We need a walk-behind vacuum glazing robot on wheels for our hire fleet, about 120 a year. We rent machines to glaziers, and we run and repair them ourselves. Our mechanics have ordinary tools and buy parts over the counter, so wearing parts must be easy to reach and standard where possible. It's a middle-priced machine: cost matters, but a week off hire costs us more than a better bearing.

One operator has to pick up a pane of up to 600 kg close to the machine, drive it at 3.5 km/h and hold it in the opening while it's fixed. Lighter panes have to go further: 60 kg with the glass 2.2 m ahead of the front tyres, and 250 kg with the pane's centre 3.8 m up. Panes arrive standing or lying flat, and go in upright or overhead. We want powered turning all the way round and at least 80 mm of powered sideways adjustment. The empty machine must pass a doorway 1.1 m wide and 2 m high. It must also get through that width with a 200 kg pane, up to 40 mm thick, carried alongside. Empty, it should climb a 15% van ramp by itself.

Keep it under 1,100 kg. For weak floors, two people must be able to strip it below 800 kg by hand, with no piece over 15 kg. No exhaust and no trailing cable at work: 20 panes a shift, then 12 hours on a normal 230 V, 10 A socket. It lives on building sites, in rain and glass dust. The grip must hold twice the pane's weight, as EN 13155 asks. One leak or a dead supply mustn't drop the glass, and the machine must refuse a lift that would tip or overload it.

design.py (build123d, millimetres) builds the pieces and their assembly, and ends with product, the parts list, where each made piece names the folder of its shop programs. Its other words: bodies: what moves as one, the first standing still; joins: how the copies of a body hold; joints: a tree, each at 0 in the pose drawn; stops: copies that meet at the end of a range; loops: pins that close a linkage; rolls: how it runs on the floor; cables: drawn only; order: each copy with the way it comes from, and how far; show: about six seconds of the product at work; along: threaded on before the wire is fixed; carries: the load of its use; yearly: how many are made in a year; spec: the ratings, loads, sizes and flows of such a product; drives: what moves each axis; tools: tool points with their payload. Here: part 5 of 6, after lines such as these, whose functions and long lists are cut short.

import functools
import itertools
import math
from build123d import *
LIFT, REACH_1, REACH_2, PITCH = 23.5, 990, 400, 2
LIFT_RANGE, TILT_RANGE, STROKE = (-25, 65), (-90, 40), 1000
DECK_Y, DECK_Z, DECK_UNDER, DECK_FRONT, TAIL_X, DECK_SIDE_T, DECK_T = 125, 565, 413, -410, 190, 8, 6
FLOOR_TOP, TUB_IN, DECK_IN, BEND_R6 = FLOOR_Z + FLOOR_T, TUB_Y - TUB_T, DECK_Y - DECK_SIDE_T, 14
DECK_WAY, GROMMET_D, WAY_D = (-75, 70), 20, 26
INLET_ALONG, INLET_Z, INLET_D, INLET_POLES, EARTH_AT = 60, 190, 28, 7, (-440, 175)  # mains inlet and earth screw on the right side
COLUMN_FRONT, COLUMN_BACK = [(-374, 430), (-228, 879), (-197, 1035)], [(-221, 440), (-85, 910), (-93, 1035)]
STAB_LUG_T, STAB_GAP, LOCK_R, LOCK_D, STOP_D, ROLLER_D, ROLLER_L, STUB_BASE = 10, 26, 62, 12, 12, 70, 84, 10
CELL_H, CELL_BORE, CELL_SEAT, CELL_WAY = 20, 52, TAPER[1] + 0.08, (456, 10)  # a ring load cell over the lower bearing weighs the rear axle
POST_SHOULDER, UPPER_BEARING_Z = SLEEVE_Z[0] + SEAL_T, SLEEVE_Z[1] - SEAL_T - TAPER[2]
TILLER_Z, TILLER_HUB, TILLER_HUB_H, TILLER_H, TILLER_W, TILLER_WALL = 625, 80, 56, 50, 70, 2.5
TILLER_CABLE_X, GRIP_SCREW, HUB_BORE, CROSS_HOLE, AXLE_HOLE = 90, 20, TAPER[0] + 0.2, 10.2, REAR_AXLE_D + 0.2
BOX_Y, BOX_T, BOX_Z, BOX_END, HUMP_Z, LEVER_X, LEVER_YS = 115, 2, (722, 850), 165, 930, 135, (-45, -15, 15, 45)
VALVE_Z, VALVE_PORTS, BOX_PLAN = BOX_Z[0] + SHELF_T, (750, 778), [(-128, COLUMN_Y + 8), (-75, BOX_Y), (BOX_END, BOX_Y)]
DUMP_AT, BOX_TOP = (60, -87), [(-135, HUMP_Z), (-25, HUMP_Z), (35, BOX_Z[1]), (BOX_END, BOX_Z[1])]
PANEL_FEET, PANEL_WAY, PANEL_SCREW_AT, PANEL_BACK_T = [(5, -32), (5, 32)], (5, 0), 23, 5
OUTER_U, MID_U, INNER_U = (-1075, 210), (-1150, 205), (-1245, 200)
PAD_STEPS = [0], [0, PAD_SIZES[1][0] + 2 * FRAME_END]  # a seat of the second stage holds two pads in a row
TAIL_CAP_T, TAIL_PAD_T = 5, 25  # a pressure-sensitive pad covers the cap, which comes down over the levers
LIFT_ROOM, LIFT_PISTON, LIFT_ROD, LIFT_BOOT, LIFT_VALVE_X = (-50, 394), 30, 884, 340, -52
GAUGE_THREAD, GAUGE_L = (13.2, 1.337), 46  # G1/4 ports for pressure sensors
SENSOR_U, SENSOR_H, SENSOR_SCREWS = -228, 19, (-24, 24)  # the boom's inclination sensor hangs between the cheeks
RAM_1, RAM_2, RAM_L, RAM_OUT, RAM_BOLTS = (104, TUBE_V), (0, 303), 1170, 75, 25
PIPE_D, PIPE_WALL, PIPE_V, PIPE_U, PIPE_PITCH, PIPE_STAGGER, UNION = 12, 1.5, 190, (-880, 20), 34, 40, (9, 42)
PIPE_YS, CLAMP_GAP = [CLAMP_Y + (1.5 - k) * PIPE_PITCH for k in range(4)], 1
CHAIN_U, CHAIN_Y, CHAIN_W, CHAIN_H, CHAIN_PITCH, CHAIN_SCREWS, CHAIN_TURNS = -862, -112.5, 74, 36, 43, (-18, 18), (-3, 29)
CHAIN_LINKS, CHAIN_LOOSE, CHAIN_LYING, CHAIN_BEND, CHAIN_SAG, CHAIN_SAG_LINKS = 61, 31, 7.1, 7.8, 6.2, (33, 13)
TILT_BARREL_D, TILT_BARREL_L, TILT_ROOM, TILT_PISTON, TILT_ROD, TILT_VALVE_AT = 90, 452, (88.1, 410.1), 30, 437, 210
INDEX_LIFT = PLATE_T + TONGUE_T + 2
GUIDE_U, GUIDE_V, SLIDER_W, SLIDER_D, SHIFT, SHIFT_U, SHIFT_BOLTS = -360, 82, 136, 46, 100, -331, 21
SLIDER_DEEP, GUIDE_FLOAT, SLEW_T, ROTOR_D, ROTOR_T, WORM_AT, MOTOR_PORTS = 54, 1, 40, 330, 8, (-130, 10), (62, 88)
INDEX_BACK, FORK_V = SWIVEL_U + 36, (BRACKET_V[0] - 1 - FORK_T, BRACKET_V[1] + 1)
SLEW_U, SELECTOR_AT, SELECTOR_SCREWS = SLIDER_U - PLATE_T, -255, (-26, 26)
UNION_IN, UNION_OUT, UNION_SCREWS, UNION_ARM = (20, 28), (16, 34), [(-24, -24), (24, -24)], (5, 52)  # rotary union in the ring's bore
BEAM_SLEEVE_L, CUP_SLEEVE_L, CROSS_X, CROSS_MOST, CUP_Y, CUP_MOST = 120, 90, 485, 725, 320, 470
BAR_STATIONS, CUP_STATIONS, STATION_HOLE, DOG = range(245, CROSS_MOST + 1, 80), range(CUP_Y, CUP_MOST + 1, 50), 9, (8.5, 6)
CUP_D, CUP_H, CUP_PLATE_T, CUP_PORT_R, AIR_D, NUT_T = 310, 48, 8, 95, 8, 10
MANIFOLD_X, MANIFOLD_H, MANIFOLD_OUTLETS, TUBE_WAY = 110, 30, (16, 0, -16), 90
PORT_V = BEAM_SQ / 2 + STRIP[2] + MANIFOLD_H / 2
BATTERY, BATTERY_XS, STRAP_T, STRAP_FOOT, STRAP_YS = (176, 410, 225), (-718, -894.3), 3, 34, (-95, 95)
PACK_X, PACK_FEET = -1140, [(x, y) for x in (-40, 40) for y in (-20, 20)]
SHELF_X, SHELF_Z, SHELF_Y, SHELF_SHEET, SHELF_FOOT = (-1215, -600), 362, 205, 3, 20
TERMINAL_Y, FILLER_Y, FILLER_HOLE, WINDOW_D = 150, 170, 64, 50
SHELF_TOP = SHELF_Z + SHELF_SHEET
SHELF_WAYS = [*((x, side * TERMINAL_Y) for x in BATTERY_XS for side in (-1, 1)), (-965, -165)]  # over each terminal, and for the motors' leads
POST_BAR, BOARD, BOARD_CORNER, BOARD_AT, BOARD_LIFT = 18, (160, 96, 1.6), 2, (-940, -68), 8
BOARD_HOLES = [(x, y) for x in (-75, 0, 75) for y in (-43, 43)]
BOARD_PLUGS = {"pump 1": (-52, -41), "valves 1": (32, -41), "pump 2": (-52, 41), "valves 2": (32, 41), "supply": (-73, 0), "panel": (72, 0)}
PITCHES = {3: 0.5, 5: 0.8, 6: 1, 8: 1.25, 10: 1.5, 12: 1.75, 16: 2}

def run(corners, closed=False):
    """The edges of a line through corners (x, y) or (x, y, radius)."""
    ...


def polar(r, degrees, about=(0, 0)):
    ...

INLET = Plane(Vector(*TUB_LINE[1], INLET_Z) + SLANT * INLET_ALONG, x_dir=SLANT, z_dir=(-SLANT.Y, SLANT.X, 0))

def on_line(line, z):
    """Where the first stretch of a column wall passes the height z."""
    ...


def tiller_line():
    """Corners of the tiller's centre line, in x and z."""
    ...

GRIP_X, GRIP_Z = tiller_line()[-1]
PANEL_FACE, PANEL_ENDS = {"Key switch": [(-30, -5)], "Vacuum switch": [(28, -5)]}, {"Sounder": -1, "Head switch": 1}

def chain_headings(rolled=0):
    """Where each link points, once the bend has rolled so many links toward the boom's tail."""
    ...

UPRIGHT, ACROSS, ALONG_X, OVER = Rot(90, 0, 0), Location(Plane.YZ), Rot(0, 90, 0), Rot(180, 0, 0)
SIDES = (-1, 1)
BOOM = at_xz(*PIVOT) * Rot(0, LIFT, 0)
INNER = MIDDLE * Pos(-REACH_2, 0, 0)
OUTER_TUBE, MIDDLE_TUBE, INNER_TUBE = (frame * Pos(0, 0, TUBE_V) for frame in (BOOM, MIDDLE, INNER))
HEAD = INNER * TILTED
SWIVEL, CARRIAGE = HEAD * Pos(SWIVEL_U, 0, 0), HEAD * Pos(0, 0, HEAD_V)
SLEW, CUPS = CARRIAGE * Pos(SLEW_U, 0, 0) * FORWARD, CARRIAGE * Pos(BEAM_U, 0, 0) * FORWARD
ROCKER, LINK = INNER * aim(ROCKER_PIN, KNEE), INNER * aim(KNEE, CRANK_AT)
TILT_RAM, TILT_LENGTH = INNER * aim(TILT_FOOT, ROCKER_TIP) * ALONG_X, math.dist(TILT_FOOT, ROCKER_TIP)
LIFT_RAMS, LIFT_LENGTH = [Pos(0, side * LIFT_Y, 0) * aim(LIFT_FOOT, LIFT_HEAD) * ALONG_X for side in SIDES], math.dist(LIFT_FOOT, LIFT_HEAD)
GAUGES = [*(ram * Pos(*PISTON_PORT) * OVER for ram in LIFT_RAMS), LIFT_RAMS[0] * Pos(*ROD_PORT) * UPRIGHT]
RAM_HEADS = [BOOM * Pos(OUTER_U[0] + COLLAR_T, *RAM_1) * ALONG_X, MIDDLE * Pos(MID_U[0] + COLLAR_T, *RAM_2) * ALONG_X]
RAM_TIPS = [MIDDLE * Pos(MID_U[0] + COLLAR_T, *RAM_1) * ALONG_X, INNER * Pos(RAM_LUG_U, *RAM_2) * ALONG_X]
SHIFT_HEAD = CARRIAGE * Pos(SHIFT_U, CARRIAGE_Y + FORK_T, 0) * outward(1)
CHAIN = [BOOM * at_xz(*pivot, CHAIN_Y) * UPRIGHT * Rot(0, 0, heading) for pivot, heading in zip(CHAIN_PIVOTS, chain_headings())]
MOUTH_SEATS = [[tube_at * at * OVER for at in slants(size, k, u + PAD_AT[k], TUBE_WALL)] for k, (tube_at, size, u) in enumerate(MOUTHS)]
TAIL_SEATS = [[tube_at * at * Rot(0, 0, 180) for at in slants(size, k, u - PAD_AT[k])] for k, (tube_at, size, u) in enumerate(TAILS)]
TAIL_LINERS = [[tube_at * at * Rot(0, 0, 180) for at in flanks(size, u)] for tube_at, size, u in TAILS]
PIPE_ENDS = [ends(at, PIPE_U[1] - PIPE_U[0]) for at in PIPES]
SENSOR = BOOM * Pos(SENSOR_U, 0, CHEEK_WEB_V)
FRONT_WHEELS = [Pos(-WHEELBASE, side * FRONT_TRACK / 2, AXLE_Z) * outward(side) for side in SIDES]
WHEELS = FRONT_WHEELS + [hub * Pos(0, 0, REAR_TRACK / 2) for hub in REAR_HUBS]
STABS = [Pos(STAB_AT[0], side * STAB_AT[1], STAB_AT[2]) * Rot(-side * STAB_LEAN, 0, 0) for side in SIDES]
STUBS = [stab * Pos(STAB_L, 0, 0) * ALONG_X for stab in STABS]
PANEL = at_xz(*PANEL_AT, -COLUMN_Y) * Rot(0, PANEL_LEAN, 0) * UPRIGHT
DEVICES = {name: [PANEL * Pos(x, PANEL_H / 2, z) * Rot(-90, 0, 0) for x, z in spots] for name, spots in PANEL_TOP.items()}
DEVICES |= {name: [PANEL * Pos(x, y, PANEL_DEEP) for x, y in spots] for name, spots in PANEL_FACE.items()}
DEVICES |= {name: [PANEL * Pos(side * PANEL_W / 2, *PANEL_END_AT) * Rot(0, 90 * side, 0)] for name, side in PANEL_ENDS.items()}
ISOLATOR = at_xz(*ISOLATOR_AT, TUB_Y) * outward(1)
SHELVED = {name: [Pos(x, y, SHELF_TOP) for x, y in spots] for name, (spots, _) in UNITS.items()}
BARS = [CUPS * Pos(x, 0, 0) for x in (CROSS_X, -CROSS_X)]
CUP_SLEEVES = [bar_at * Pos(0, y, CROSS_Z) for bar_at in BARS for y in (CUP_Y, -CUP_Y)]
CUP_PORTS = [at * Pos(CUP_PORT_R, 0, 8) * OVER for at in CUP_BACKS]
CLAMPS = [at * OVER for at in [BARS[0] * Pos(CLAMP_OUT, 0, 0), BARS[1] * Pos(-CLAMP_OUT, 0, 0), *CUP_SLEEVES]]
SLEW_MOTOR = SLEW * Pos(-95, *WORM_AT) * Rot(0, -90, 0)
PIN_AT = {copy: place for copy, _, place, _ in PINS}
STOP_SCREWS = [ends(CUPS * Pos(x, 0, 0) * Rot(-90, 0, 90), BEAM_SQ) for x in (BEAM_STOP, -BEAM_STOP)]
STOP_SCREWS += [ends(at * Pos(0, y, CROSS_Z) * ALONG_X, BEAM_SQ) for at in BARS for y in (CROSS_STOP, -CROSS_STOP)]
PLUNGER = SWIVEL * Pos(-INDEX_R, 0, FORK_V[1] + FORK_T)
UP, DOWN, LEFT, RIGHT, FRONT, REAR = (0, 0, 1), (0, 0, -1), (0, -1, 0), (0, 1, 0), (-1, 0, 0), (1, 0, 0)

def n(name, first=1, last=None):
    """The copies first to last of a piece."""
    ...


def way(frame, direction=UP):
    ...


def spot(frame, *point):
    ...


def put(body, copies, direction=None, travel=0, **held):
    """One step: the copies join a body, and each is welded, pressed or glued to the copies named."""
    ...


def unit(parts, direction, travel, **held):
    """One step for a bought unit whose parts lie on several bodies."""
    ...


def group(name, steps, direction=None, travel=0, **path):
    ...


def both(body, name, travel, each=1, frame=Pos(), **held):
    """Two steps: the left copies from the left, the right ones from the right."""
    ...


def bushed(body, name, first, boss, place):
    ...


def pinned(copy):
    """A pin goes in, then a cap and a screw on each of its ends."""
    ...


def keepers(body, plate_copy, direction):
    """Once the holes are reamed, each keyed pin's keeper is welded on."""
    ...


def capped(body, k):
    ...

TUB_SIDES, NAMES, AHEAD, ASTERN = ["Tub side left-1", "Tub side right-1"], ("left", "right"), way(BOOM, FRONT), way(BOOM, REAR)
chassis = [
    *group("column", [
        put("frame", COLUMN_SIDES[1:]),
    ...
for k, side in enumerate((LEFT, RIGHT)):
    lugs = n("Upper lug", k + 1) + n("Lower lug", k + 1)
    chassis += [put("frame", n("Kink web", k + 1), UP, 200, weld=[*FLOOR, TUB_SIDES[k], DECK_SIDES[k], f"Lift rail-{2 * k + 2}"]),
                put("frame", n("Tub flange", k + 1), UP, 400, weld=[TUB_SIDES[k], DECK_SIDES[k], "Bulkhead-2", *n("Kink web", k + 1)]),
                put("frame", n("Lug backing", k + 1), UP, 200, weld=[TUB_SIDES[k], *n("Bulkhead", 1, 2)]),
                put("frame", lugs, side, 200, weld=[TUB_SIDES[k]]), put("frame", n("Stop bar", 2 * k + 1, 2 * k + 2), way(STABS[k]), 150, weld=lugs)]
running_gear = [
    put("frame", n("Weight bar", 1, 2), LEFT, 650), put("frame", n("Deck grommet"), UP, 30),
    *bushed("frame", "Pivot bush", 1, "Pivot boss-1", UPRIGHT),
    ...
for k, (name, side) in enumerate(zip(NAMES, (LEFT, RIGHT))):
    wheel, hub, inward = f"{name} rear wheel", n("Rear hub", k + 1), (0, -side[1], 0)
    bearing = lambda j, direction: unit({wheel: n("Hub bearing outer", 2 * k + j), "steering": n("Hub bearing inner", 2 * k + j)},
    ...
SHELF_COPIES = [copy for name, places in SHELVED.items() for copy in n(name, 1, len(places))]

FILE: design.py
equipment = [
    put("frame", n("Earth lug"), UP, 200), put("frame", n("Earth screw"), UP, 200),
    put("frame", n("Mains inlet"), way(INLET.location), 50), put("frame", n("Inlet nut"), way(INLET.location, DOWN), 36),
    put("frame", n("Battery isolator"), RIGHT, 80), put("frame", n("Isolator screw", 1, 2), RIGHT, 30),
    *(put("frame", n("Stop foam", k), UP, 200, glue=n("Battery stop", k)) for k in (1, 2)),
    *(put("frame", n("Battery", k), UP, 400) for k in (1, 2)),
    *(step for k in (1, 2) for step in group(f"strap {k}", [
        put("frame", n("Battery strap", k)), put("frame", n("Strap foam", k), LEFT, 40, glue=n("Battery strap", k))], UP, 300)),
    put("frame", n("Strap screw", 1, 4), UP, 260),
    put("frame", n("Power pack"), UP, 300), put("frame", n("Pack bolt", 1, 4), DOWN, 40),
    put("frame", n("Shelf post", 1, 4), UP, 300), put("frame", n("Post bolt", 1, 4), DOWN, 40),
    *group("shelf", [
        put("frame", n("Equipment shelf")), put("frame", n("Shelf grommet", 1, len(SHELF_WAYS)), UP, 20), put("frame", SHELF_COPIES, UP, 40),
        put("frame", n("Unit screw", 1, 2 * len(SHELF_COPIES)), DOWN, 40),
        put("frame", n("Board spacer", 1, len(BOARD_HOLES)), UP, 130), put("frame", n("Relay board"), UP, 130),
        put("frame", n("Board screw", 1, len(BOARD_HOLES)), UP, 130)], UP, 250),
    put("frame", n("Shelf screw", 1, 4), UP, 140),
    put("frame", n("Valve bank") + n("Valve lever", 1, 4) + n("Lever knob", 1, 4), UP, 430), put("frame", n("Valve screw", 1, 2), DOWN, 25),
    *group("lever box", [put("frame", n("Box lid")), put("frame", n("Box side left"), LEFT, 30, weld=n("Box lid")),
                         put("frame", n("Box side right"), RIGHT, 30, weld=n("Box lid"))], path=[[0, 0, 130], [60, 0, 0], [0, 0, 300]]),
    *both("frame", "Box screw", 30, 2),
    put("frame", n("Panel grommet"), LEFT, 30), put("frame", n("Panel back"), LEFT, 100), put("frame", n("Panel back screw", 1, 2), LEFT, 100),
    *group("panel", [
        put("frame", n("Panel cover")),
        put("frame", ["Stop button-1", "Green lamp-1", "Red lamp-1", "Overload lamp-1", "Release button-1"], way(PANEL, RIGHT), 50),
        put("frame", ["Key switch-1", "Vacuum switch-1"], LEFT, 50), *(put("frame", n(name), way(DEVICES[name][0]), 50) for name in PANEL_ENDS),
        *(put("frame", n("Device nut", k + 1), way(at, DOWN), 32) for k, at in enumerate(sum(DEVICES.values(), [])))], LEFT, 250),
    *(put("frame", n("Panel screw", k + 1), way(PANEL, side), 12) for k, side in enumerate((REAR, FRONT)))]


def welded_tube(body, half):
    return [put(body, n(half, 2)), put(body, n(half, 1), LEFT, 80, weld=n(half, 2))]


STAGES = ("Wide", "Narrow")


def seated(body, k, j, at):
    """The shims, then the pads, that lie in the seat j of a stage."""
    count = len(PAD_STEPS[k])
    return [put(body, n(f"{STAGES[k]} {part}", count * j + 1, count * (j + 1)), way(at), 20) for part in ("shim", "pad")]


def tail_pads(body, half, k):
    """Pockets are welded on the tail; shims, pads and liners are stuck on with grease until the tube round them shuts them in."""
    steps = [put(body, n(STAGES[k] + " pocket", j + 1), way(at), 30, weld=n(half, 2 - j // 2)) for j, at in enumerate(TAIL_SEATS[k])]
    steps += [step for j, at in enumerate(TAIL_SEATS[k]) for step in seated(body, k, j + 4, at)]
    for j, at in enumerate(TAIL_LINERS[k]):
        first = 4 * k + 2 * j + 1
        steps += [put(body, n("Side button", first, first + 1), way(at), 30, press=n(half, 2 - j)),
                  put(body, n(STAGES[k] + " liner", j + 3), way(at), 30)]
    return steps


def pads(body, k, cover):
    """Each frame slides into the mouth with its shims and pads, and is screwed from outside; the liners slide in, and the side pads key them."""
    steps, out = [], [140 * v for v in AHEAD]
    for j, at in enumerate(MOUTH_SEATS[k]):
        frame = n(STAGES[k] + " frame", j + 1)
        steps += [*group(frame[0].lower(), [put(body, frame), *seated(body, k, j, at)], path=[out, [150 * v for v in way(at, DOWN)]]),
                  put(body, n("Slant pad screw", 8 * k + 2 * j + 1, 8 * k + 2 * j + 2), way(at, DOWN), 20)]
    for j, side in enumerate((RIGHT, LEFT)):
        steps += [put(body, n(STAGES[k] + " liner", j + 1)) | {"path": [out, [150 * v for v in side]]}]
        first = 4 * k + 2 * j + 1
        steps += [put(body, copies, side, 30) for copies in (n("Side pad", 2 * k + j + 1), n("Side shim", 2 * k + j + 1), n(cover, j + 1),
                                                             n("Side pad washer", first, first + 1), n("Side pad screw", first, first + 1))]
    return steps


RAMS = ("Main extension", "Extension")


def extension(k, fixed, moving, side):
    return [unit({fixed: n(RAMS[k - 1] + " barrel"), moving: n(RAMS[k - 1] + " rod")}, side, 250),
            put(fixed, n("Flange screw", 4 * k - 3, 4 * k), AHEAD, 40), put(moving, n("Rod bolt", k), AHEAD, 45)]


BOOM_UP, BOOM_DOWN, NOSE_PLATES, CHEEKS = way(BOOM), way(BOOM, DOWN), n("Nose plate", 1, 2), n("Cheek", 1, 2)
PIPE_CLAMPS = n("Pipe clamp", 1, 2) + n("Pipe clamp cap", 1, 2)
CHAIN_COPIES = ["Chain foot-1", *(f"{'Inner' if k % 2 else 'Outer'} link-{(k + 1) // 2}" for k in range(1, CHAIN_LINKS - 1)), "Chain head-1"]
CHAIN_BODIES = ["boom", *(f"chain {k}" for k in range(1, CHAIN_LOOSE)), *["inner"] * (CHAIN_LINKS - CHAIN_LOOSE)]
boom = [
    *welded_tube("boom", "Outer half"), put("boom", n("Outer collar"), AHEAD, 30, weld=n("Outer half", 1, 2)),
    put("boom", n("Barrel gusset", 1, 2), RIGHT, 90, weld=n("Outer half", 2) + n("Outer collar")),
    put("boom", n("Tail cap"), ASTERN, 30, weld=n("Outer half", 1, 2)),
    *(put("boom", [CHEEKS[k]], side, 90, weld=n("Outer half", k + 1)) for k, side in enumerate((LEFT, RIGHT))),
    put("boom", n("Cheek web"), BOOM_DOWN, 120, weld=CHEEKS), put("boom", n("Lift boss"), LEFT, 150, weld=CHEEKS),
    *(put("boom", n("Pivot ring", k + 1), side, 20, weld=[CHEEKS[k]]) for k, side in enumerate((LEFT, RIGHT))),
    put("boom", n("Red keeper"), RIGHT, 20, weld=n("Pivot ring", 2)), put("boom", n("Chain tray"), LEFT, 50, weld=n("Outer half", 1)),
    put("boom", n("Clamp strip", 1, 2), LEFT, 120, weld=n("Chain tray")),
    *group("middle section", [
        *welded_tube("middle", "Middle half"), put("middle", n("Middle collar"), AHEAD, 30, weld=n("Middle half", 1, 2)),
        *(put("middle", n("Crest gusset", k), BOOM_UP, 120, weld=n("Middle half", k) + n("Middle collar")) for k in (1, 2)),
        put("middle", n("Ear gusset", 1, 2), RIGHT, 90, weld=n("Middle half", 2) + n("Middle collar")),
        *tail_pads("middle", "Middle half", 0)], AHEAD, 320), *pads("boom", 0, "Outer pad cover"),
    *group("inner section", [
        *welded_tube("inner", "Inner half"), put("inner", n("Nose bulkhead"), AHEAD, 30, weld=n("Inner half", 1, 2) + NOSE_PLATES),
        *(put("inner", n("Nose packer", k), side, 30, weld=n("Inner half", k)) for k, side in ((1, LEFT), (2, RIGHT))),
        put("inner", NOSE_PLATES[1:], RIGHT, 30, weld=n("Nose packer", 2)), put("inner", n("Ram lug"), LEFT, 100, weld=NOSE_PLATES),
        put("inner", NOSE_PLATES[:1], LEFT, 30, weld=n("Nose packer", 1)), keepers("inner", "Nose plate-2", RIGHT),
        put("inner", n("Linkage boss", 1), LEFT, 120, weld=NOSE_PLATES), put("inner", n("Chain bracket"), LEFT, 30, weld=NOSE_PLATES[:1]),
        *bushed("inner", "Small bush", 1, "Linkage boss-1", UPRIGHT), *tail_pads("inner", "Inner half", 1)], AHEAD, 1000),
    *pads("middle", 1, "Middle pad cover"),
    *extension(1, "boom", "middle", RIGHT), *extension(2, "middle", "inner", BOOM_UP),
    put("boom", n("Canister"), BOOM_DOWN, 120), put("boom", n("Canister screw", 1, 4), BOOM_DOWN, 100),
    put("boom", n("Inclination sensor"), BOOM_DOWN, 120), put("boom", n("Sensor screw", 1, 2), BOOM_DOWN, 100),
    put("boom", n("Tail pad"), ASTERN, 60, glue=n("Tail cap")),
    put("boom", PIPE_CLAMPS, LEFT, 120), put("boom", n("Clamp screw", 1, 4), BOOM_DOWN, 60),
    put("boom", n("Boom pipe", 1, 4), AHEAD, 1000, clamp=PIPE_CLAMPS),
    *(put("boom", n("Hose end", 2 * k + j + 1), way(end), 20, crimp=n("Boom pipe", k + 1))
      for k in (1, 3, 0, 2) for j, end in enumerate(PIPE_ENDS[k])),
    unit({body: [c for c, b in zip(CHAIN_COPIES, CHAIN_BODIES) if b == body] for body in CHAIN_BODIES}, BOOM_UP, 300),
    put("boom", n("Chain bolt", 1, 2), BOOM_UP, 50), put("boom", n("Chain nut", 1, 2), BOOM_DOWN, 14),
    put("inner", n("Chain screw", 1, 2), BOOM_UP, 50)]


def trunnion_block(j, body, side):
    """A block takes its bearing and circlip, and is slid onto its trunnion; the play of its screws lets it be set to the shoulder."""
    seat, rings = n("Trunnion block", j), {"frame": n("Trunnion bearing outer", j), body: n("Trunnion bearing inner", j)}
    return group(f"trunnion block {j}", [put("frame", seat), unit(rings, side, 40, press=seat),
                                         put("frame", n("Trunnion circlip", j), side, 20, snap=seat)], side, 40)


lift = [
    *(step for k, name in enumerate(NAMES) for step in [*group(f"{name} lift cylinder", [
        unit({f"{name} lift barrel": n("Lift barrel", k + 1), f"{name} lift rod": n("Lift rod", k + 1) + n("Lift rod head", k + 1)}, None, 0),
        put(f"{name} lift barrel", n("Pressure sensor", k + 1), way(GAUGES[k]), 110),
        *trunnion_block(2 * k + 1, f"{name} lift barrel", (RIGHT, LEFT)[k]),
        *trunnion_block(2 * k + 2, f"{name} lift barrel", (LEFT, RIGHT)[k])], UP, 1100),
        put("frame", n("Trunnion screw", 4 * k + 1, 4 * k + 4), UP, 90)]),
    put("left lift barrel", n("Pressure sensor", 3), way(GAUGES[2]), 110), *both("frame", "Tub plug", 30),
    *group("boom", boom, UP, 300), put("boom", n("Pivot pin"), LEFT, 250), *capped("boom", 0), *capped("boom", 1),
    *pinned("Lift head pin-1"), put("boom", n("Set screw"), BOOM_DOWN, 40)]

HEAD_UP, HEAD_DOWN, HEAD_FRONT, HEAD_REAR = (way(HEAD, d) for d in (UP, DOWN, FRONT, REAR))
BRACKET_SIDES = n("Bracket side", 1, 2)
head = [
    *group("bracket", [
        put("bracket", n("Bracket floor")), put("bracket", n("Swivel boss"), HEAD_UP, 30, weld=n("Bracket floor")),
        *both("bracket", "Bracket side", 40, weld=n("Bracket floor")),
        put("bracket", n("Bracket web"), HEAD_UP, 180, weld=BRACKET_SIDES + n("Bracket floor")),
        put("bracket", n("Index plate"), HEAD_UP, 70, weld=BRACKET_SIDES + n("Swivel boss") + n("Bracket web")),
        put("bracket", n("Tilt boss") + n("Crank boss"), LEFT, 160, weld=BRACKET_SIDES),
        *bushed("bracket", "Large bush", 1, "Tilt boss-1", UPRIGHT), *bushed("bracket", "Large bush", 3, "Swivel boss-1", HEAD),
        *bushed("bracket", "Small bush", 5, "Crank boss-1", UPRIGHT),
        put("bracket", n("Thrust washer"), HEAD_UP, 60)], HEAD_FRONT, 150), *pinned("Tilt pin-1"),
    *group("rocker", [put("rocker", n("Rocker tie")), *both("rocker", "Rocker", 30, weld=n("Rocker tie")),
                      keepers("rocker", "Rocker-2", RIGHT)], way(ROCKER, REAR), 400),
    *pinned("Rocker pin-1"),
    *group("link", [put("link", n("Linkage boss", 2)), *both("link", "Link", 30, weld=n("Linkage boss", 2)), keepers("link", "Link-2", RIGHT),
                    *bushed("link", "Small bush", 3, "Linkage boss-2", UPRIGHT)], UP, 200), *pinned("Link pin-2"),
    unit({"tilt barrel": n("Tilt barrel") + n("Tilt valve"), "tilt rod": n("Tilt rod")}, BOOM_UP, 150), *pinned("Link pin-1"),
    *pinned("Rocker pin-2"), *pinned("Rocker pin-3"),
    *group("carriage", [
        put("fork", n("Carriage back")), put("fork", n("Upper fork") + n("Lower fork"), HEAD_REAR, 30, weld=n("Carriage back")),
        put("fork", n("Index tongue"), HEAD_REAR, 150, weld=n("Carriage back")),
        *both("fork", "Carriage side", 30, weld=n("Carriage back")), keepers("fork", "Lower fork-1", HEAD_DOWN),
        *group("slider", [
            put("slider", n("Slider plate")), put("slider", n("Shift lug"), HEAD_REAR, 30, weld=n("Slider plate")),
            put("slider", n("Slider sleeve", 1, 2), HEAD_REAR, 70, weld=n("Slider plate") + n("Shift lug")),
            *bushed("slider", "Large bush", 5, "Slider sleeve-1", UPRIGHT), *bushed("slider", "Large bush", 7, "Slider sleeve-2", UPRIGHT),
            put("slider", n("Dowel", 1, 2), HEAD_FRONT, 30, press=n("Slider plate")),
            unit({"slider": n("Slew housing") + n("Slew motor"), "cup frame": n("Slew ring")}, HEAD_FRONT, 60),
            put("slider", n("Slew screw", 1, 6), HEAD_REAR, 80),
            unit({"slider": n("Union stator"), "cup frame": n("Union rotor")}, HEAD_FRONT, 90),
            put("slider", n("Union screw", 1, 2), HEAD_REAR, 80)], HEAD_FRONT, 100),
        *pinned("Guide bar-1"), *pinned("Guide bar-2"),
        unit({"fork": n("Shift barrel"), "slider": n("Shift rod")}, RIGHT, 200), put("fork", n("Shift screw", 1, 4), RIGHT, 200),
        put("slider", n("Shift rod screw"), LEFT, 180),
        put("fork", n("Selector valve"), HEAD_DOWN, 60), put("fork", n("Selector screw", 1, 2), HEAD_DOWN, 70)], HEAD_FRONT, 200),
    # Before the coat, the fork is pinned on trial, and the index plate's holes are drilled and reamed through a guide in the plunger's thread.
    *pinned("Swivel pin-1"), unit({"fork": n("Index body"), "index pin": n("Index pin")}, HEAD_UP, 60),
    *group("beam", [put("cup frame", n("Main beam")), put("cup frame", n("Rotor plate"), HEAD_REAR, 30, weld=n("Main beam")),
                    put("cup frame", n("Manifold strip", 1, 2), HEAD_UP, 30, weld=n("Main beam")),
                    put("cup frame", n("Dowel", 3, 4), HEAD_REAR, 30, press=n("Rotor plate"))], HEAD_FRONT, 60),
    put("cup frame", n("Rotor screw", 1, 6), HEAD_FRONT, 80),
    put("cup frame", n("Manifold", 1, 2), HEAD_UP, 160), put("cup frame", n("Manifold screw", 1, 4), HEAD_UP, 160)]
CUP_BODIES = [f"{name} {level} cup" for name in NAMES for level in ("upper", "lower")]


def stopped(body, k):
    return [put(body, n(name, k), way(end), travel) for name, end, travel in zip(("Stop screw", "Stop nut"), STOP_SCREWS[k - 1], (80, 20))]


def cupped(body, k):
    return [put(body, n("Cup", k), HEAD_FRONT, 40), put(body, n("Cup screw", 4 * k - 3, 4 * k), HEAD_REAR, 25),
            put(body, n("Cup valve", k), HEAD_REAR, 20)]


for k, (name, side) in enumerate(zip(NAMES, (LEFT, RIGHT))):
    body, cross, collar = f"{name} bar", n("Cross bar", k + 1), n("Beam sleeve", k + 1)
    steps = [put(body, cross), put(body, collar, HEAD_REAR, 30, weld=cross), put(body, n("Weld nut", k + 1), HEAD_REAR, 30, weld=collar),
             put(body, n("Cup spacer", k + 1), HEAD_FRONT, 30, weld=cross),
             put(body, n("Cup plate", k + 5), HEAD_FRONT, 30, weld=n("Cup spacer", k + 1)), *cupped(body, k + 5)]
    for j, end in zip((2 * k + 1, 2 * k + 2), (HEAD_UP, HEAD_DOWN)):
        holder, collar = CUP_BODIES[j - 1], n("Cup sleeve", j)
        steps += [*group(holder, [put(holder, collar), put(holder, n("Cup plate", j), HEAD_FRONT, 30, weld=collar),
                                  put(holder, n("Weld nut", j + 2), HEAD_REAR, 30, weld=collar), *cupped(holder, j)], end, 450),
                  put(holder + " clamp", n("Clamp lever", j), HEAD_REAR, 40), *stopped(body, j + 2),
                  put(body, n("Tube plug", j + 2), end, 30, press=cross)]
    head += [*group(body, steps, side, 520), put(body + " clamp", n("Flat lever", k + 1), HEAD_REAR, 40), *stopped("cup frame", k + 1),
             put("cup frame", n("Tube plug", k + 1), side, 30, press=n("Main beam"))]

hood = [*group("hood", [put("frame", n("Hood")), put("frame", n("Hood tab", 1, 4), DOWN, 50, glue=n("Hood"))], UP, 330),
        *both("frame", "Hood screw", 20, 2)]
order = [*chassis, *running_gear, *equipment, *lift, *head, *hood]

# ---------------------------------------------------------------- joints and drives

def joint(name, kind, on, moves, frame, axis=RIGHT, span=None, **more):
    return {"name": name, "type": kind, "on": on, "moves": moves, "at": spot(frame),
            "axis": way(frame, axis)} | ({"range": list(span)} if span else {}) | more


STEER, STAB_SWING, CLAMP_TURNS, CLAMP_OPEN = 90, 90, 9, math.ceil(DOG[1] / PITCHES[12] * 360)
joints = [
    *(joint(f"{name} wheel", "hinge", "frame", f"{name} wheel", Pos(FRONT_WHEELS[k].position)) for k, name in enumerate(NAMES)),
    joint("steering", "hinge", "frame", "steering", Pos(0, 0, POST_SHOULDER), UP, (-STEER, STEER), holds_by="hand"),
    *(joint(f"{name} rear wheel", "hinge", "steering", f"{name} rear wheel", Pos(WHEELS[k + 2].position)) for k, name in enumerate(NAMES)),
    joint("lift", "hinge", "frame", "boom", BOOM, span=(LIFT_RANGE[0] - LIFT, LIFT_RANGE[1] - LIFT)),
    joint("extension 1", "slide", "boom", "middle", MIDDLE_TUBE, FRONT, (-REACH_1, STROKE - REACH_1)),
    joint("extension 2", "slide", "middle", "inner", INNER_TUBE, FRONT, (-REACH_2, STROKE - REACH_2)),
    # The linkage gives 130 degrees; with the boom's own travel the cups turn from straight down to straight up.
    # The piston bottoms at both ends of that range; at the lower one the links still clear the nose plates by 2.8 mm.
    joint("tilt", "hinge", "inner", "bracket", HEAD, span=(TILT_RANGE[0] + LIFT - PITCH, TILT_RANGE[1] + LIFT - PITCH)),
    joint("rocker", "hinge", "inner", "rocker", ROCKER), joint("link", "hinge", "rocker", "link", LINK),
    joint("tilt foot", "hinge", "inner", "tilt barrel", TILT_RAM),
    joint("tilt stroke", "slide", "tilt barrel", "tilt rod", TILT_RAM, UP,
          (TILT_ROOM[0] + TILT_ROD - TILT_LENGTH, TILT_ROOM[1] - TILT_PISTON + TILT_ROD - TILT_LENGTH)),
    joint("swivel", "hinge", "bracket", "fork", SWIVEL, UP, (-90, 90), after={"index pin": INDEX_LIFT}, holds_by=["Index pin-1", "Index plate-1"]),
    joint("index pin", "slide", "fork", "index pin", PLUNGER, UP, (0, INDEX_LIFT)),
    joint("side shift", "slide", "fork", "slider", CARRIAGE * Pos(GUIDE_U, 0, 0), RIGHT, (-SHIFT / 2, SHIFT / 2)),
    # The rotation is endless: both vacuum circuits cross it in the rotary union.
    joint("rotation", "hinge", "slider", "cup frame", SLEW, UP)]
loops = [{"between": ["link", "bracket"], "at": spot(PIN_AT["Link pin-2"]), "axis": list(RIGHT)},
         {"between": ["tilt rod", "rocker"], "at": spot(PIN_AT["Rocker pin-3"]), "axis": list(RIGHT)}]
stops = [{"joint": "steering", "at": side * STEER, "between": ["Stop peg-1", "Steering stop-1"]} for side in SIDES]
stops += [{"joint": "tilt", "at": end + LIFT - PITCH, "between": ["Tilt rod-1", "Tilt barrel-1"]} for end in TILT_RANGE]
stops += [{"joint": "swivel", "at": side * 90, "between": ["Carriage back-1", "Index plate-1"]} for side in SIDES]
for k, (name, side) in enumerate(zip(NAMES, SIDES)):
    ram, stab, inner_stop = LIFT_RAMS[k], f"{name} stabilizer", (ROTOR_D + BEAM_SLEEVE_L) / 2
    joints += [
        joint(f"{name} lift foot", "hinge", "frame", f"{name} lift barrel", ram),
        joint(f"{name} lift stroke", "slide", f"{name} lift barrel", f"{name} lift rod", ram, UP,
              (LIFT_ROOM[0] + LIFT_ROD - LIFT_LENGTH, LIFT_ROOM[1] - LIFT_PISTON + LIFT_ROD - LIFT_LENGTH)),
        joint(stab, "hinge", "frame", stab, STABS[k], (0, 0, side), (0, STAB_SWING), after={f"{name} lock": 90},
              holds_by=[f"Lock pin-{k + 1}", f"Stabilizer arm-{k + 1}"]),
        joint(f"{name} lock", "slide", "frame", f"{name} lock", STABS[k] * Pos(LOCK_R, 0, 0), UP, (0, 90), comes_out=True),
        joint(f"{name} roller", "hinge", stab, f"{name} roller", STUBS[k], UP),
        joint(f"{name} bar", "slide", "cup frame", f"{name} bar", BARS[k], (-side, 0, 0), (inner_stop - CROSS_X, CROSS_MOST - CROSS_X),
              after={f"{name} bar clamp": CLAMP_OPEN}, holds_by=[f"Flat lever-{k + 1}", "Main beam-1"]),
        joint(f"{name} bar clamp", "screw", f"{name} bar", f"{name} bar clamp", CLAMPS[k], UP,
              (0, CLAMP_TURNS * 360), pitch=PITCHES[12], comes_out=True)]
    loops += [{"between": [f"{name} lift rod", "boom"], "at": spot(ram, 0, 0, LIFT_LENGTH), "axis": list(RIGHT)}]
    stops += [{"joint": stab, "at": angle, "between": [f"Stabilizer arm-{k + 1}", f"Stop bar-{2 * k + j}"]} for angle, j in ((0, 2), (STAB_SWING, 1))]
for k, holder in enumerate(CUP_BODIES):
    joints += [joint(holder, "slide", f"{NAMES[k // 2]} bar", holder, CUP_SLEEVES[k], (0, 1 - 2 * (k % 2), 0), (CUP_D - CUP_Y, CUP_MOST - CUP_Y),
                     after={holder + " clamp": CLAMP_OPEN}, holds_by=[f"Clamp lever-{k + 1}", f"Cross bar-{k // 2 + 1}"]),
               joint(holder + " clamp", "screw", holder, holder + " clamp", CLAMPS[k + 2], UP,
                     (0, CLAMP_TURNS * 360), pitch=PITCHES[12], comes_out=True)]


def chain_turns(rolled=0):
    headings = chain_headings(rolled)
    return {f"chain {k}": headings[k] - headings[k - 1] for k in range(1, CHAIN_LOOSE)}


# Every link of the drag chain turns; those that never reach the bend ride on the inner section as one body
for k, (name, turn) in enumerate(chain_turns().items(), 1):
    back = CHAIN_TURNS[0] + 0.1 if k > 1 else 0
    joints += [joint(name, "hinge", CHAIN_BODIES[k - 1], name, CHAIN[k], UP, (back - turn, CHAIN_TURNS[1] - 0.1 - turn), limp=k > 1)]
loops += [{"between": CHAIN_BODIES[CHAIN_LOOSE - 1:CHAIN_LOOSE + 1], "at": spot(CHAIN[CHAIN_LOOSE]), "axis": list(LEFT)}]

# The cylinders are rated at the pump's working 160 bar and peak at its relief valve's 180 bar, on the side of the piston that bears the load.
# Their brakes are their load-holding valves; the rotation's is its worm.
# The lift is rated in this pose: two 63 mm pistons on an arm of 278 mm, fed with 5 L/min; level, the arm is 299 mm and they give 33,600 N m.
#   600 kg ask 15,400 N m with the boom drawn in, and 30,100 fully out and level, where the limiter stops the machine long before, for tipping.
# The tilt is rated where its linkage is weakest with the pane upright: an arm of 83 mm, with the boom at 65 degrees; 600 kg ask 4,200 N m.
#   It lifts by pulling, with 68 kN at most; a 100 bar relief on its piston side holds the push to 50 kN. Rockers and nose plates bear a stall either way.
# The first extension is rated drawing in, against 18 kN of drag on dry pads; the second pushing (it draws in with 13.8 kN against 7 kN).
# One valve section feeds both extensions, and the freer one runs first; they are listed as two drives
WORKING, RELIEF = 160, 180


def hydraulic(name, barrel, rod, peak, speed):
    return {"joint": name, "by": [barrel, rod], "rated": round(peak * WORKING / RELIEF, -2), "peak": peak, "speed": speed, "brake": True}


drives = [
    *({"joint": f"{name} wheel", "by": ["Transaxle-1", f"Half shaft-{k + 1}"], "rated": 90, "peak": 280, "speed": 330, "brake": True}
      for k, name in enumerate(NAMES)),
    hydraulic("lift", "Lift barrel-1", "Lift rod-1", 31200, 2.8),  # both cylinders together
    hydraulic("extension 1", "Main extension barrel-1", "Main extension rod-1", 26500, 42),
    hydraulic("extension 2", "Extension barrel-1", "Extension rod-1", 22600, 66),
    hydraulic("tilt", "Tilt barrel-1", "Tilt rod-1", 5600, 7),
    hydraulic("side shift", "Shift barrel-1", "Shift rod-1", 9800, 15),
    {"joint": "rotation", "by": ["Slew housing-1", "Slew ring-1"], "rated": 1300, "peak": 2000, "speed": 9, "brake": True}]

# ---------------------------------------------------------------- cables, hoses and tubes

def via(body, frame, *points):
    return [(body, Vector(spot(frame, *point))) for point in points]


def fixed(*points):
    return via("frame", Pos(), *points)


def cable(d, finish, *legs):
    """Through each point it heads halfway between the stretches before and after."""
    stations = [station for leg in legs for station in leg]
    runs = [(b - a).normalized() for (_, a), (_, b) in zip(stations, stations[1:])]
    headings = [(a + b).normalized() for a, b in zip([runs[0], *runs], [*runs, runs[-1]])]
    return {"d": d, "finish": finish,
            "through": [[body, [round(v, 1) for v in at], [round(v, 3) for v in heading]] for (body, at), heading in zip(stations, headings)]}


def on_unit(name, k, *points):
    return via("frame", SHELVED[name][k], *points)


def on_plug(name):
    """Straight up out of a plug on the relay board."""
    return via("frame", Pos(*BOARD_AT, SHELF_TOP + BOARD_LIFT) * Pos(*BOARD_PLUGS[name]), (0, 0, 12), (0, 0, 40))


def through_shelf(k, dx=0, dy=0):
    """Down through a grommet of the shelf."""
    x, y = SHELF_WAYS[k]
    return fixed((x + dx, y + dy, SHELF_TOP + 22), (x + dx, y + dy, SHELF_Z - 2))


def to_column(y, share, height):
    """Over the shelf's units to the rear, and up inside the column."""
    return fixed((-700, y * 1.2, WIRE_Z), (-560, y, 440), (-400, y, 400)) + in_column(share, y, 470, height)


def to_panel(x, y):
    return via("frame", PANEL, (PANEL_WAY[0] + x, y, -18), (PANEL_WAY[0] + x, y, 12))


def in_column(share, y, *heights):
    """Points inside the column, a share of the way from its front wall to its back."""
    return fixed(*((on_line(COLUMN_FRONT, z) * (1 - share) + on_line(COLUMN_BACK, z) * share, y, z) for z in heights))


def from_bank(section, port, lane):
    """From a work port of the valve bank through the column's window."""
    y, z = LEVER_YS[section], VALVE_PORTS[port]
    return fixed((-9, y, z), (-40, y, z), (-125, lane, z + 10))


def round_tail(y, v=PIPE_V):
    """Round the boom's tail, to run forward at the height v."""
    wide = v - PIPE_V
    return via("boom", BOOM, (140, y * 0.6, 28 - wide), (218 + wide, y, 75 - wide / 2), (238 + wide, y, 140), (185, y, v - 4), (125, y, v))


def up_column(section, port, lane, y):
    """A hose from the valve bank, up inside the column, out under the pivot and round the boom's tail."""
    return from_bank(section, port, lane * 0.7) + in_column(0.55, lane, 860) + fixed((-150, lane, 990),
            (-122, lane, 1043), (-78, lane, 1056)) + round_tail(y)


def in_chain(y, up):
    """Through the drag chain, up from its centre line toward the inside of the bend."""
    links = [*range(CHAIN_LOOSE), *range(CHAIN_LOOSE, CHAIN_LINKS - 1, 5), CHAIN_LINKS - 1]
    return [station for k in links for station in via(CHAIN_BODIES[k], CHAIN[k], (CHAIN_PITCH / 2, up, CHAIN_Y - y))]


def past_pipe(k):
    """From a pipe's front end, in a loop of three diameters' radius, back into the drag chain."""
    y, lane = PIPE_YS[k], CHAIN_Y + 15 * (1.5 - k)
    loop = via("boom", BOOM, (HOSE_LOOP_U, y, PIPE_V - 4), (HOSE_LOOP_U - 37, (y + lane) / 2, PIPE_V + 33), (HOSE_LOOP_U, lane, PIPE_V + 69))
    return via("boom", PIPE_ENDS[k][1], (0, 0, UNION[1])) + loop + in_chain(lane, -5)


def up_front(y):
    """In front of the column, between the cheeks and over the pivot."""
    return fixed((-560, y, 470), (-420, y, 490), (-368, y, 560), (-350, y, 650), (-305, y, 760), (-280, y, 845),
                 (-302, y, 942), (-292, y, 1030)) + via("boom", BOOM, (-105, y, 25), (0, y, 62))


def along_boom(y):
    """Under the pipes to the tray's front end, and back into the drag chain."""
    low, u = PIPE_V - 26, HOSE_LOOP_U - 10
    return round_tail(y, low) + via("boom", BOOM, (-400, y, low), (u, y, low), (u - 50, y, low + 55), (u, y, low + 109)) + in_chain(y, 8)


def upper_loop(dy=0):
    return (via("inner", INNER, (-1217, -105 + dy, 330), (-1295, -104 + dy, 335), (-1385, -104 + dy, 372))
            + via("bracket", HEAD, (-52, -92 + dy, 335)) + via("fork", HEAD, (-170, -65 + dy, 369),
                                                               (-295, -50 + dy, 315), (-352, -35 + dy, 225), (-335, -25 + dy, 125)))


def lower_loop(dy=0):
    return (via("inner", INNER, (-1190, -115 + dy, 335), (-1265, -105 + dy, 308), (-1340, -100 + dy, 230), (-1400, -95 + dy, 120))
            + via("bracket", HEAD, (-55, -60 + dy, -155)) + via("fork", HEAD, (-140, -25 + dy, -225), (-230, dy, -255)))


def valve_loop(dy=0):
    return via("inner", INNER, (-1215, -105 + dy, 350), (-1272, -110 + dy, 430), (-1276, -45 + dy, 549), (-1200, dy, 628), (-1065, dy, 655))


def coil(start, end, r=24, pitch=20):
    """Turns of a coiled tube on the cup frame."""
    along = Plane(start, z_dir=Vector(end) - Vector(start))
    count = 5 * round(math.dist(start, end) / pitch)
    return via("cup frame", CUPS * along.location, *((*polar(r, 72 * k), math.dist(start, end) * k / count) for k in range(count + 1)))


def behind(name, k=0):
    """Up to the terminals of a panel device."""
    return via("frame", DEVICES[name][k], (0, 0, -46), (0, 0, -32))


def terminal(k, side):
    return (BATTERY_XS[k], side * TERMINAL_Y, FLOOR_TOP + BATTERY[2] + 9)


HOSE, RED_WIRE, BLACK_WIRE, GREY_WIRE, TUBES = "black rubber", "#b01818 plastic", "black plastic", "#55585c plastic", ("#2030b0 plastic",
        "#c01828 plastic")
LEAD_Z, WIRE_Z, HOSE_LOOP_U = SHELF_Z - 17, SHELF_TOP + 105, -965

# Mains, 230 V 2 A: inlet -> charger, which has its own fuse; the inlet's earth goes to a screw of its own in the tub's floor.
# Supply: two 12 V 120 Ah batteries in series give 24 V; the charger (15 A) lies across them, behind its 20 A fuse.
#   The battery isolator, in the negative lead, cuts off everything else.
# Power rail, 24 V, 175 A slow fuse, 25 mm2, all behind the main contactor, so that a welded pump contactor is still cut off:
#   traction controller (60 A, 200 A peak) -> traction motor; the controller's brake output (2 A) -> parking brake
#   pump contactor -> power pack motor (2 kW, 120 A)
# Control rail, 24 V, 10 A fuse, 1.5 mm2; each grey cable has its return core, to the fuse holder's negative bar:
#   key switch and stop button in series -> both contactor coils, receiver and limiter; the stop drops drive and hydraulics and sets the brake
#   receiver's valve drivers (1.3 A each) -> eight coils of the valve bank and the selector valve, which the panel's head switch also works;
#   its stop relay -> contactor coils and the controller's enable input; a radio command or a lever's contact closes the pump contactor
#   tiller head (throttle, belly switch) -> controller's inputs
#   load cell, three pressure sensors (under each lift piston, and in the rods' line), inclination sensor, tail pad, levers' contacts and radio commands
#   -> limiter -> dump valve (1 A), overload lamp, controller's creep input.
#     No oil flows unless the limiter holds the dump valve shut, so a broken lead stops the boom.
#     Under 2.5 kN on the rear axle it holds travel to 1 km/h, from which the brake can't pitch the machine over.
#     Pressures and inclination give the boom's moment M about its pivot, and the load cell the rear axle's load R. Together they weigh the pane
#     at any reach: boom and pane weigh (R x 1.48 m + M - the chassis' moment about the front axle) / 1.34 m.
#     Over the rated 600 kg (it trips at 630) it warns, and allows only lowering and drawing in.
#     The least load on the cell rises with the pane's weight, in straight lines: 0.5 kN to 100 kg, 0.66 at 200, 0.85 at 300, 1.1 at 600.
#     Under that it warns, and allows only drawing in and moving the boom away from level.
#     With the boom steep, the telescope's strength ends before the machine tips. From M, that weight and the inclination it therefore also works out
#     the moment at the outer tube's mouth. Over 8 kNm it warns, and allows only drawing in; an overweight pane may still be lowered.
#     Above 30 degrees, just before the boom's tail comes within 100 mm of the knobs, a hand lever can't raise the boom, nor the radio while a lever is held.
#     Once the pad on the boom's tail is pressed, or its lead broken, it allows only lowering.
# Vacuum rail, 24 V, 15 A fuse, ahead of key and stop button, so that neither drops a pane: the relay board, with a fuse for each circuit and one for the alarm.
#   the panel's vacuum switch arms it; each reservoir's switch runs its pump (2 A) from -0.7 to -0.8 bar
#   the same switch's second contact is closed only beyond -0.6 bar and holds a guard relay in: both in give the green lamp, either out
#   gives red lamp and sounder, which a 9 V cell on the board keeps alive if the supply fails
#   vacuum switch off and release button pressed -> release coil of both bistable valves (0.3 A each), which shut the reservoirs and vent the cups.
#     They latch there without current, so the pane stays released when the button is let go or the supply is cut.
#   vacuum switch on -> their grip coils (0.3 A each); nothing else joins reservoirs and cups again. The switches sense the cups' side of the valves.
# Oil, 180 bar: power pack -> valve bank -> lift, telescope (the second cylinder is fed through the first rod), tilt, and side shift or rotation.
# Vacuum, two circuits: pump -> reservoir -> rotary union -> manifold -> three cups, each with its shut-off valve.
cables = [
    # power
    cable(10, RED_WIRE, fixed(terminal(0, -1), (-760, -TERMINAL_Y, LEAD_Z - 4), (-850, -TERMINAL_Y, LEAD_Z - 4), terminal(1, -1))),
    cable(10, RED_WIRE, fixed(terminal(1, 1)), through_shelf(3)[::-1], on_unit("Fuse holder", 0, (32, -18, 56), (0, -25, 45))),
    cable(10, RED_WIRE, on_unit("Fuse holder", 0, (0, 25, 45), (45, 28, 62)), on_unit("Contactor", 0, (-35, 20, 84), (0, 16, 85))),
    cable(10, RED_WIRE, on_unit("Contactor", 0, (0, -16, 85)), on_unit("Contactor", 1, (0, -16, 85))),
    cable(10, RED_WIRE, on_unit("Contactor", 0, (0, -16, 85), (0, -70, 85)), on_unit("Controller", 0, (-44, -20, 78), (-42, -72, 67))),
    cable(10, RED_WIRE, on_unit("Contactor", 1, (0, 16, 85), (34, -10, 92), (20, -130, 90)), fixed((-850, -135, 456), (-925, -152, 436)),
          through_shelf(4, 12, 8), fixed((-990, -140, LEAD_Z - 15), (-1060, -125, 315), (-1110, -120, 290), (PACK_X, -120, 277))),
    cable(10, BLACK_WIRE, fixed(terminal(0, 1), (-650, 160, LEAD_Z - 3), (-592, 160, 305), (-585, 172, 245), (-586, 178, 165)),
          via("frame", ISOLATOR, (-12, 0, -54))),
    cable(10, BLACK_WIRE, via("frame", ISOLATOR, (12, 0, -54)),
          fixed((-566, 178, 165), (-560, 170, 250), (-570, 140, 400), (-625, 90, 448), (-715, -40, 448)), on_unit("Controller", 0, (42, -72, 67))),
    cable(10, BLACK_WIRE, on_unit("Controller", 0, (42, -72, 67), (20, -130, 62)), fixed((-860, -182, 425), (-925, -180, 418)),
          through_shelf(4, 12, -8), fixed((-990, -165, LEAD_Z - 20), (-1060, -162, 312), (-1110, -162, 290), (PACK_X, -160, 277))),
    *(cable(10, finish, on_unit("Controller", 0, (x, -72, 67), (x - 25, -110 - 12 * k, 70)), fixed((-935, y, 440)), through_shelf(4, -4, y + 165),
            fixed((-1010, y, LEAD_Z + 2), (-1190, y, LEAD_Z), (-1255 - k * 12, -100, 348), (-1262 - k * 12, 80, 345), (-1305, to, 332), (-1345, to, 327)))
      for k, (finish, x, y, to) in enumerate(((RED_WIRE, -14, -157, 175), (BLACK_WIRE, 14, -169, 150)))),
    cable(6, GREY_WIRE, on_unit("Controller", 0, (-50, -90, 25), (-62, -102, 42)), fixed((-945, -140, 420)), through_shelf(4, -15, 4),
          fixed((-1020, -144, LEAD_Z), (-1200, -144, 340), (-1315, -150, 275), (-1345, -126, 245))),
    cable(6, BLACK_WIRE, on_unit("Controller", 0, (42, -72, 67), (42, -40, 78), (20, 70, 76)), fixed((-860, 108, 432)),
          on_unit("Fuse holder", 0, (40, -34, 24), (22, -30, 18))),
    # charging
    cable(6, RED_WIRE, on_unit("Charger", 0, (-10, 110, 30), (-16, 160, 30)), fixed((-750, 198, 395), (-890, 198, 388)),
          on_unit("Fuse holder", 0, (20, 52, 18), (8, 40, 18))),
    cable(6, BLACK_WIRE, on_unit("Charger", 0, (-35, 110, 40), (-42, 135, 42)), through_shelf(1), fixed(terminal(0, 1))),
    cable(7, "#e07818 plastic", via("frame", INLET.location, (0, -INLET_POLES / 2, -34), (0, -INLET_POLES / 2, -50)),
          fixed((-470, 150, 225), (-505, 150, 290), (-552, 165, 380)), on_unit("Charger", 0, (60, 145, 45), (34, 130, 32), (30, 110, 30))),
    cable(3, "#7ab030 plastic", via("frame", INLET.location, (0, INLET_POLES, -36), (0, INLET_POLES, -48)),
          fixed((-468, 166, 165), (-475, 170, 128), (EARTH_AT[0] - 30, EARTH_AT[1], 106), (EARTH_AT[0] - 16, EARTH_AT[1], FLOOR_TOP + 2.5))),
    # vacuum rail
    cable(7, GREY_WIRE, on_unit("Fuse holder", 0, (-22, -20, 18), (-48, -32, 35), (-62, -150, 72)), on_plug("supply")[::-1]),
    *(cable(5, GREY_WIRE, on_plug(f"pump {k + 1}"), fixed((-1008, y, 440), (-1035, 10 * k - 6, 440), (-1110, 10 * k - 6, 425)),
            on_unit("Vacuum pump", k, (30, 98 - 178 * k, 42), (0, 78 - 153 * k, 42))) for k, y in enumerate((-70, -15))),
    *(cable(7, GREY_WIRE, on_plug(f"valves {k + 1}"), fixed((-950, 140 * k - 115, 462)), on_unit("Vacuum tank", k, (50, -34, 98), (16, -34, 92)))
      for k in (0, 1)),
    *(cable(4, GREY_WIRE, on_unit("Vacuum tank", k, (12, -34, 114), (26, -20, 118), (26, 28, 118), (11, 42, 114))) for k in (0, 1)),
    *(cable(4, GREY_WIRE, on_unit("Vacuum tank", k, (16, -20, 98), (30, -8, 106), (32, 50, 104), (24, 70, 95), (11, 72, 93))) for k in (0, 1)),
    cable(10, GREY_WIRE, on_plug("panel"), fixed((-835, -60, WIRE_Z)), to_column(-32, 0.25, 700), to_panel(4, -2), behind("Vacuum switch")),
    *(cable(4, GREY_WIRE, behind("Vacuum switch")[::-1], behind(*device))
      for device in (("Lamp", 0), ("Lamp", 1), ("Sounder",), ("Release button",))),
    # control rail
    cable(6, GREY_WIRE, on_unit("Fuse holder", 0, (0, -40, 15)), on_unit("Receiver", 0, (-36, 60, 15))),
    cable(5, GREY_WIRE, on_unit("Receiver", 0, (45, -10, 20)), on_unit("Controller", 0, (-60, 55, 20))),
    *(cable(5, GREY_WIRE, on_unit("Receiver", 0, (45, 45 - 10 * k, 30), (70, 48 - 10 * k, 34)), on_unit("Contactor", k, (-4, -50, 40), (0, -33, 40)))
      for k in (0, 1)),
    cable(8, GREY_WIRE, on_unit("Receiver", 0, (0, -40, 48), (10, -40, 85)), fixed((-850, -18, WIRE_Z)), to_column(-19, 0.2, 720), to_panel(-5, 0),
          behind("Key switch")),
    cable(4, RED_WIRE, behind("Stop button")[::-1], behind("Key switch")), cable(4, GREY_WIRE, behind("Key switch")[::-1], behind("Head switch")),
    cable(7, GREY_WIRE, on_unit("Receiver", 0, (-20, -20, 48), (-15, -30, 80)), fixed((-880, -100, WIRE_Z + 5)), on_unit("Limiter", 0, (-34, 20, 80), (-32, 24, 40))),
    cable(5, GREY_WIRE, on_unit("Limiter", 0, (30, 35, 20)), on_unit("Controller", 0, (14, -90, 20))),
    cable(4, GREY_WIRE, on_unit("Limiter", 0, (36, 24, 40), (42, 30, 85)), to_column(-24, 0.32, 700), to_panel(0, 6), behind("Lamp", 2)),
    cable(7, GREY_WIRE, on_unit("Limiter", 0, (24, 24, 40), (32, 34, 92)), to_column(31, 0.3, 740),
          fixed((-180, 22, 812), (-120, 12, 808), (-50, -20, 825), (10, DUMP_AT[1] + 8, 824), (DUMP_AT[0] - 13, DUMP_AT[1], 820))),
    cable(4, GREY_WIRE, on_unit("Limiter", 0, (45, -10, 25), (75, -12, 42)),
          fixed((-640, -145, 425), (-490, -138, 428), (-440, -112, 430), (-395, -84, 435), (-200, -75, 480), (-90, -20, CELL_WAY[0]), (-50, 0, CELL_WAY[0]),
                (-29.5, 0, CELL_WAY[0]))),
    *(cable(4, GREY_WIRE, on_unit("Limiter", 0, (45, -16 - 6 * k, 25), (75, -18 - 6 * k, 42)), fixed((-640, -153 - 6 * k, 420), (-588, -150 - 8 * k, 385), *down),
            via(f"{NAMES[k % 2]} lift barrel", GAUGES[k], *loop, (0, 0, GAUGE_L + 10), (0, 0, GAUGE_L)))
      for k, (down, loop) in enumerate((([(-608, -105, 260)], [(-28, 0, GAUGE_L + 8), (-14, 0, GAUGE_L + 24)]),
                                        ([(-594, -140, 300), (-608, -60, 250), (-608, 50, 240)], [(-28, 6, GAUGE_L + 8), (-14, 0, GAUGE_L + 24)]),
                                        ([], [(-8, 30, GAUGE_L + 28)])))),
    cable(5, GREY_WIRE, on_unit("Limiter", 0, (12, 24, 40), (22, 40, 98)), fixed((-700, -24, WIRE_Z + 12)), up_front(-19)[:-2],
          via("boom", SENSOR, (75, -8, -32), (36, 0, -SENSOR_H / 2))),
    cable(4, GREY_WIRE, on_unit("Limiter", 0, (0, 24, 40), (10, 40, 100)), fixed((-700, 21, WIRE_Z + 18)), up_front(21),
          via("boom", BOOM, (150, 16, 66), (215, 4, 70), (OUTER_U[1] + TAIL_CAP_T + TAIL_PAD_T / 2, 0, 87))),
    cable(8, GREY_WIRE, on_unit("Receiver", 0, (0, 20, 48), (10, 20, 85)),
          fixed((-860, 28, WIRE_Z), (-700, 26, WIRE_Z), (-560, 22, 440), (-400, 20, 400)), in_column(0.2, 20, 470, 740),
          fixed((-180, 12, 815), (-120, 0, 808), (-30, 0, 800), (10, 0, 790))),
    # the tiller's cable stands in a loop over the deck, with slack to pass round the hub at full lock
    cable(8, GREY_WIRE, on_unit("Controller", 0, (60, 40, 25), (69, 38, 62)),
          fixed((-700, 0, WIRE_Z - 10), (-570, 36, 445), (-450, 40, 430), (-395, 78, 435), (-200, 80, 490), (-92, 72, 515),
                (*DECK_WAY, DECK_Z - 15), (*DECK_WAY, DECK_Z + 12), (-66, 84, 645)),
          via("steering", Pos(), (20, 140, 660), (TILLER_CABLE_X, 100, 630), (TILLER_CABLE_X, TILLER_W / 2 + 12, TILLER_Z),
              (TILLER_CABLE_X, TILLER_W / 2 - 10, TILLER_Z), (120, 0, TILLER_Z),
              *((p.X, 0, p.Y) for p in (Wire(run(tiller_line())) @ (k / 9) for k in range(2, 9))), (GRIP_X - 15, 0, GRIP_Z))),
    cable(6, BLACK_WIRE, on_unit("Receiver", 0, (0, 0, 48), (10, 0, 85)), fixed((-860, 14, WIRE_Z), (-700, 13, WIRE_Z)), up_front(12),
          along_boom(-125), lower_loop(-4), via("fork", HEAD, (-262, -70, -205), (SELECTOR_AT, -66, FORK_V[0] - 39))),
    # oil
    *(cable(14, HOSE, fixed((PACK_X + 30, side * 15, 279), (-1100, side * 40, 318), (-1062, side * 150, 318), (-1045, side * 208, 305),
                            (-980, side * 226, 295), (-620, side * 226, 297), (-500, side * 200, 320), (-447, side * 120, 335),
                            (-432, side * 55, 355), (-385, side * 28, 375)), in_column(0.72, side * 26, 460, 680),
            fixed((-160, side * 24, 744), (-112, side * 26, 746), (-55, side * 72, 748), (-9, side * 78, VALVE_PORTS[0]))) for side in SIDES),
    *(cable(12, HOSE, from_bank(2, k, 10), in_column(0.62 - 0.17 * k, 8, 745 + 20 * k, 470), fixed((-350, 8 - 14 * k, 385), (-450, 4 - 14 * k, 400)),
            via("left lift barrel", LIFT_RAMS[0], (LIFT_VALVE_X, 55, 245 - 20 * k), (LIFT_VALVE_X, 20 * k - 8, 205 - 12 * k),
                (LIFT_VALVE_X, 20 * k - 10, 162)))
      for k in (0, 1)),
    *(cable(12, HOSE, via("left lift barrel", LIFT_RAMS[0], (LIFT_VALVE_X, 20, z)), via("right lift barrel", LIFT_RAMS[1], (LIFT_VALVE_X, -20, z)))
      for z in (95, 125)),
    *(cable(12, HOSE, up_column(k // 2, k % 2, 14 * k - 35, y), via("boom", rear, (0, 0, UNION[1])))
      for k, (y, (rear, _)) in enumerate(zip(PIPE_YS[::-1], PIPE_ENDS[::-1]))),
    *(cable(12, HOSE, up_column(3, k, 21 + 14 * k, 150 + 15 * k), via("boom", RAM_HEADS[0], *points))
      for k, points in enumerate((((0, 40, RAM_L - 12),), ((-14, 62, 600), (-5, 74, 110), (0, 66, 45), (0, 40, 32))))),
    *(cable(12, HOSE, via("middle", RAM_TIPS[0], (-12, 0, 18 + 20 * k), (-60, 20, 20 + 20 * k)), via("middle", RAM_HEADS[1], *points))
      for k, points in enumerate((((8, 75, 26), (0, 35, 32)),
                                  ((30, 62, 110), (5, 48, 500), (0, 62, RAM_L - 80), (0, 58, RAM_L - 25), (0, 35, RAM_L - 12))))),
    *(cable(12, HOSE, past_pipe(k), valve_loop(6 - 12 * k),
            via("tilt barrel", TILT_RAM, (190, 0, TILT_VALVE_AT + 45 - 45 * k), (148, 0, TILT_VALVE_AT + 24 - 48 * k))) for k in (0, 1)),
    *(cable(12, HOSE, past_pipe(k + 2), lower_loop(6 - 12 * k),
            via("fork", HEAD, (SELECTOR_AT - 8, 12 - 24 * k, -195), (SELECTOR_AT, 12 - 24 * k, FORK_V[0] - 40))) for k in (0, 1)),
    *(cable(12, HOSE, via("fork", HEAD, (SELECTOR_AT - 24, 20 * k - 10, FORK_V[0] - 25), (-305, 20 * k, -185),
                          (-295, 40 + 20 * k, -255), (-285, 120 + 25 * k, -240)),
            via("slider", SLEW_MOTOR, (-105, -15, z), (-70, 0, z), (-42, 0, z))) for k, z in enumerate(MOTOR_PORTS)),
    *(cable(10, HOSE, via("fork", HEAD, (SELECTOR_AT + 16 * k - 8, 34, FORK_V[0] - 20), (SELECTOR_AT + 16 * k - 12, 110, -135)),
            via("fork", SHIFT_HEAD, (25, 95, z - 5), (0, 62, z), (0, 30, z))) for k, z in enumerate((32, 178))),
    # spiral guards round the loops
    cable(28, BLACK_WIRE, valve_loop()[1:]), cable(26, BLACK_WIRE, upper_loop()), cable(28, BLACK_WIRE, lower_loop()[1:])]

for k, finish in enumerate(TUBES):
    side, y = 1 - 2 * k, -95 - 15 * k
    cables += [
        cable(8, finish, on_unit("Vacuum pump", k, (44, 53, 70), (60, 53, 82)), on_unit("Vacuum tank", k, (-16, 23 - 30 * k, 92))),
        cable(8, finish, on_unit("Vacuum tank", k, (16, 4, 92), (55, 4 + 15 * side, 98)),
              fixed((-900, -10 + 10 * k, WIRE_Z + 12), (-700, -10 + 10 * k, WIRE_Z + 6)), up_front(-10 + 10 * k), along_boom(y), upper_loop(5 * side),
              via("slider", SLEW, (side * 20, 85, -78), (side * 20, 42, -66), (side * UNION_IN[0], UNION_IN[1], -22))),
        cable(8, finish, via("cup frame", SLEW, (side * UNION_OUT[0], UNION_OUT[1], SLEW_T + ROTOR_T - 2)),
              via("cup frame", CUPS, (side * 20, 37, -20), (side * 38, PORT_V - 2, -3), (side * (MANIFOLD_X - 52), PORT_V, 0)))]
    # Each circuit feeds the outer cups of one bar and the middle cup of the other.
    routes = [(2 * k, CUP_BODIES[2 * k], [], (160, 105, 50), (345, 280, 20)),
              (2 * k + 1, CUP_BODIES[2 * k + 1], [(125, -20, 62)], (160, -85, 50), (345, -275, 20)),
              (5 - k, f"{NAMES[1 - k]} bar", [(60, 14 * side, 55 + 12 * k), (-80, 14 * side - 20, 55 + 12 * k)], (-170, -35, 68), (-310, -50, 62))]
    for x, (j, body, on_the_way, start, end) in zip(MANIFOLD_OUTLETS, routes):
        points = [(side * u, v, w) for u, v, w in ((MANIFOLD_X + x, PORT_V, 28), (MANIFOLD_X + x, PORT_V, 52), *on_the_way, start, end)]
        cables += [cable(8, finish, via("cup frame", CUPS, *points[:-2]), coil(*points[-2:]), via(body, CUP_PORTS[j], (0, 0, 70), (0, 0, 46)))]


def telescope(joint_name, start, stop, before):
    steps, way_out, drawn = [], 1 if stop > start else -1, chain_turns()
    for links in range(start + way_out, stop + way_out, way_out):
        rolled = -links - before
        free = [f"chain {round(CHAIN_LYING + rolled + share * CHAIN_BEND)}" for share in (0.5, 1.3)]
        turns = {name: turn - drawn[name] for name, turn in chain_turns(rolled).items() if name not in free}
        steps += [{"move": {joint_name: 2 * CHAIN_PITCH * links} | turns, "seconds": 0.08, "steady": True}]
    return steps
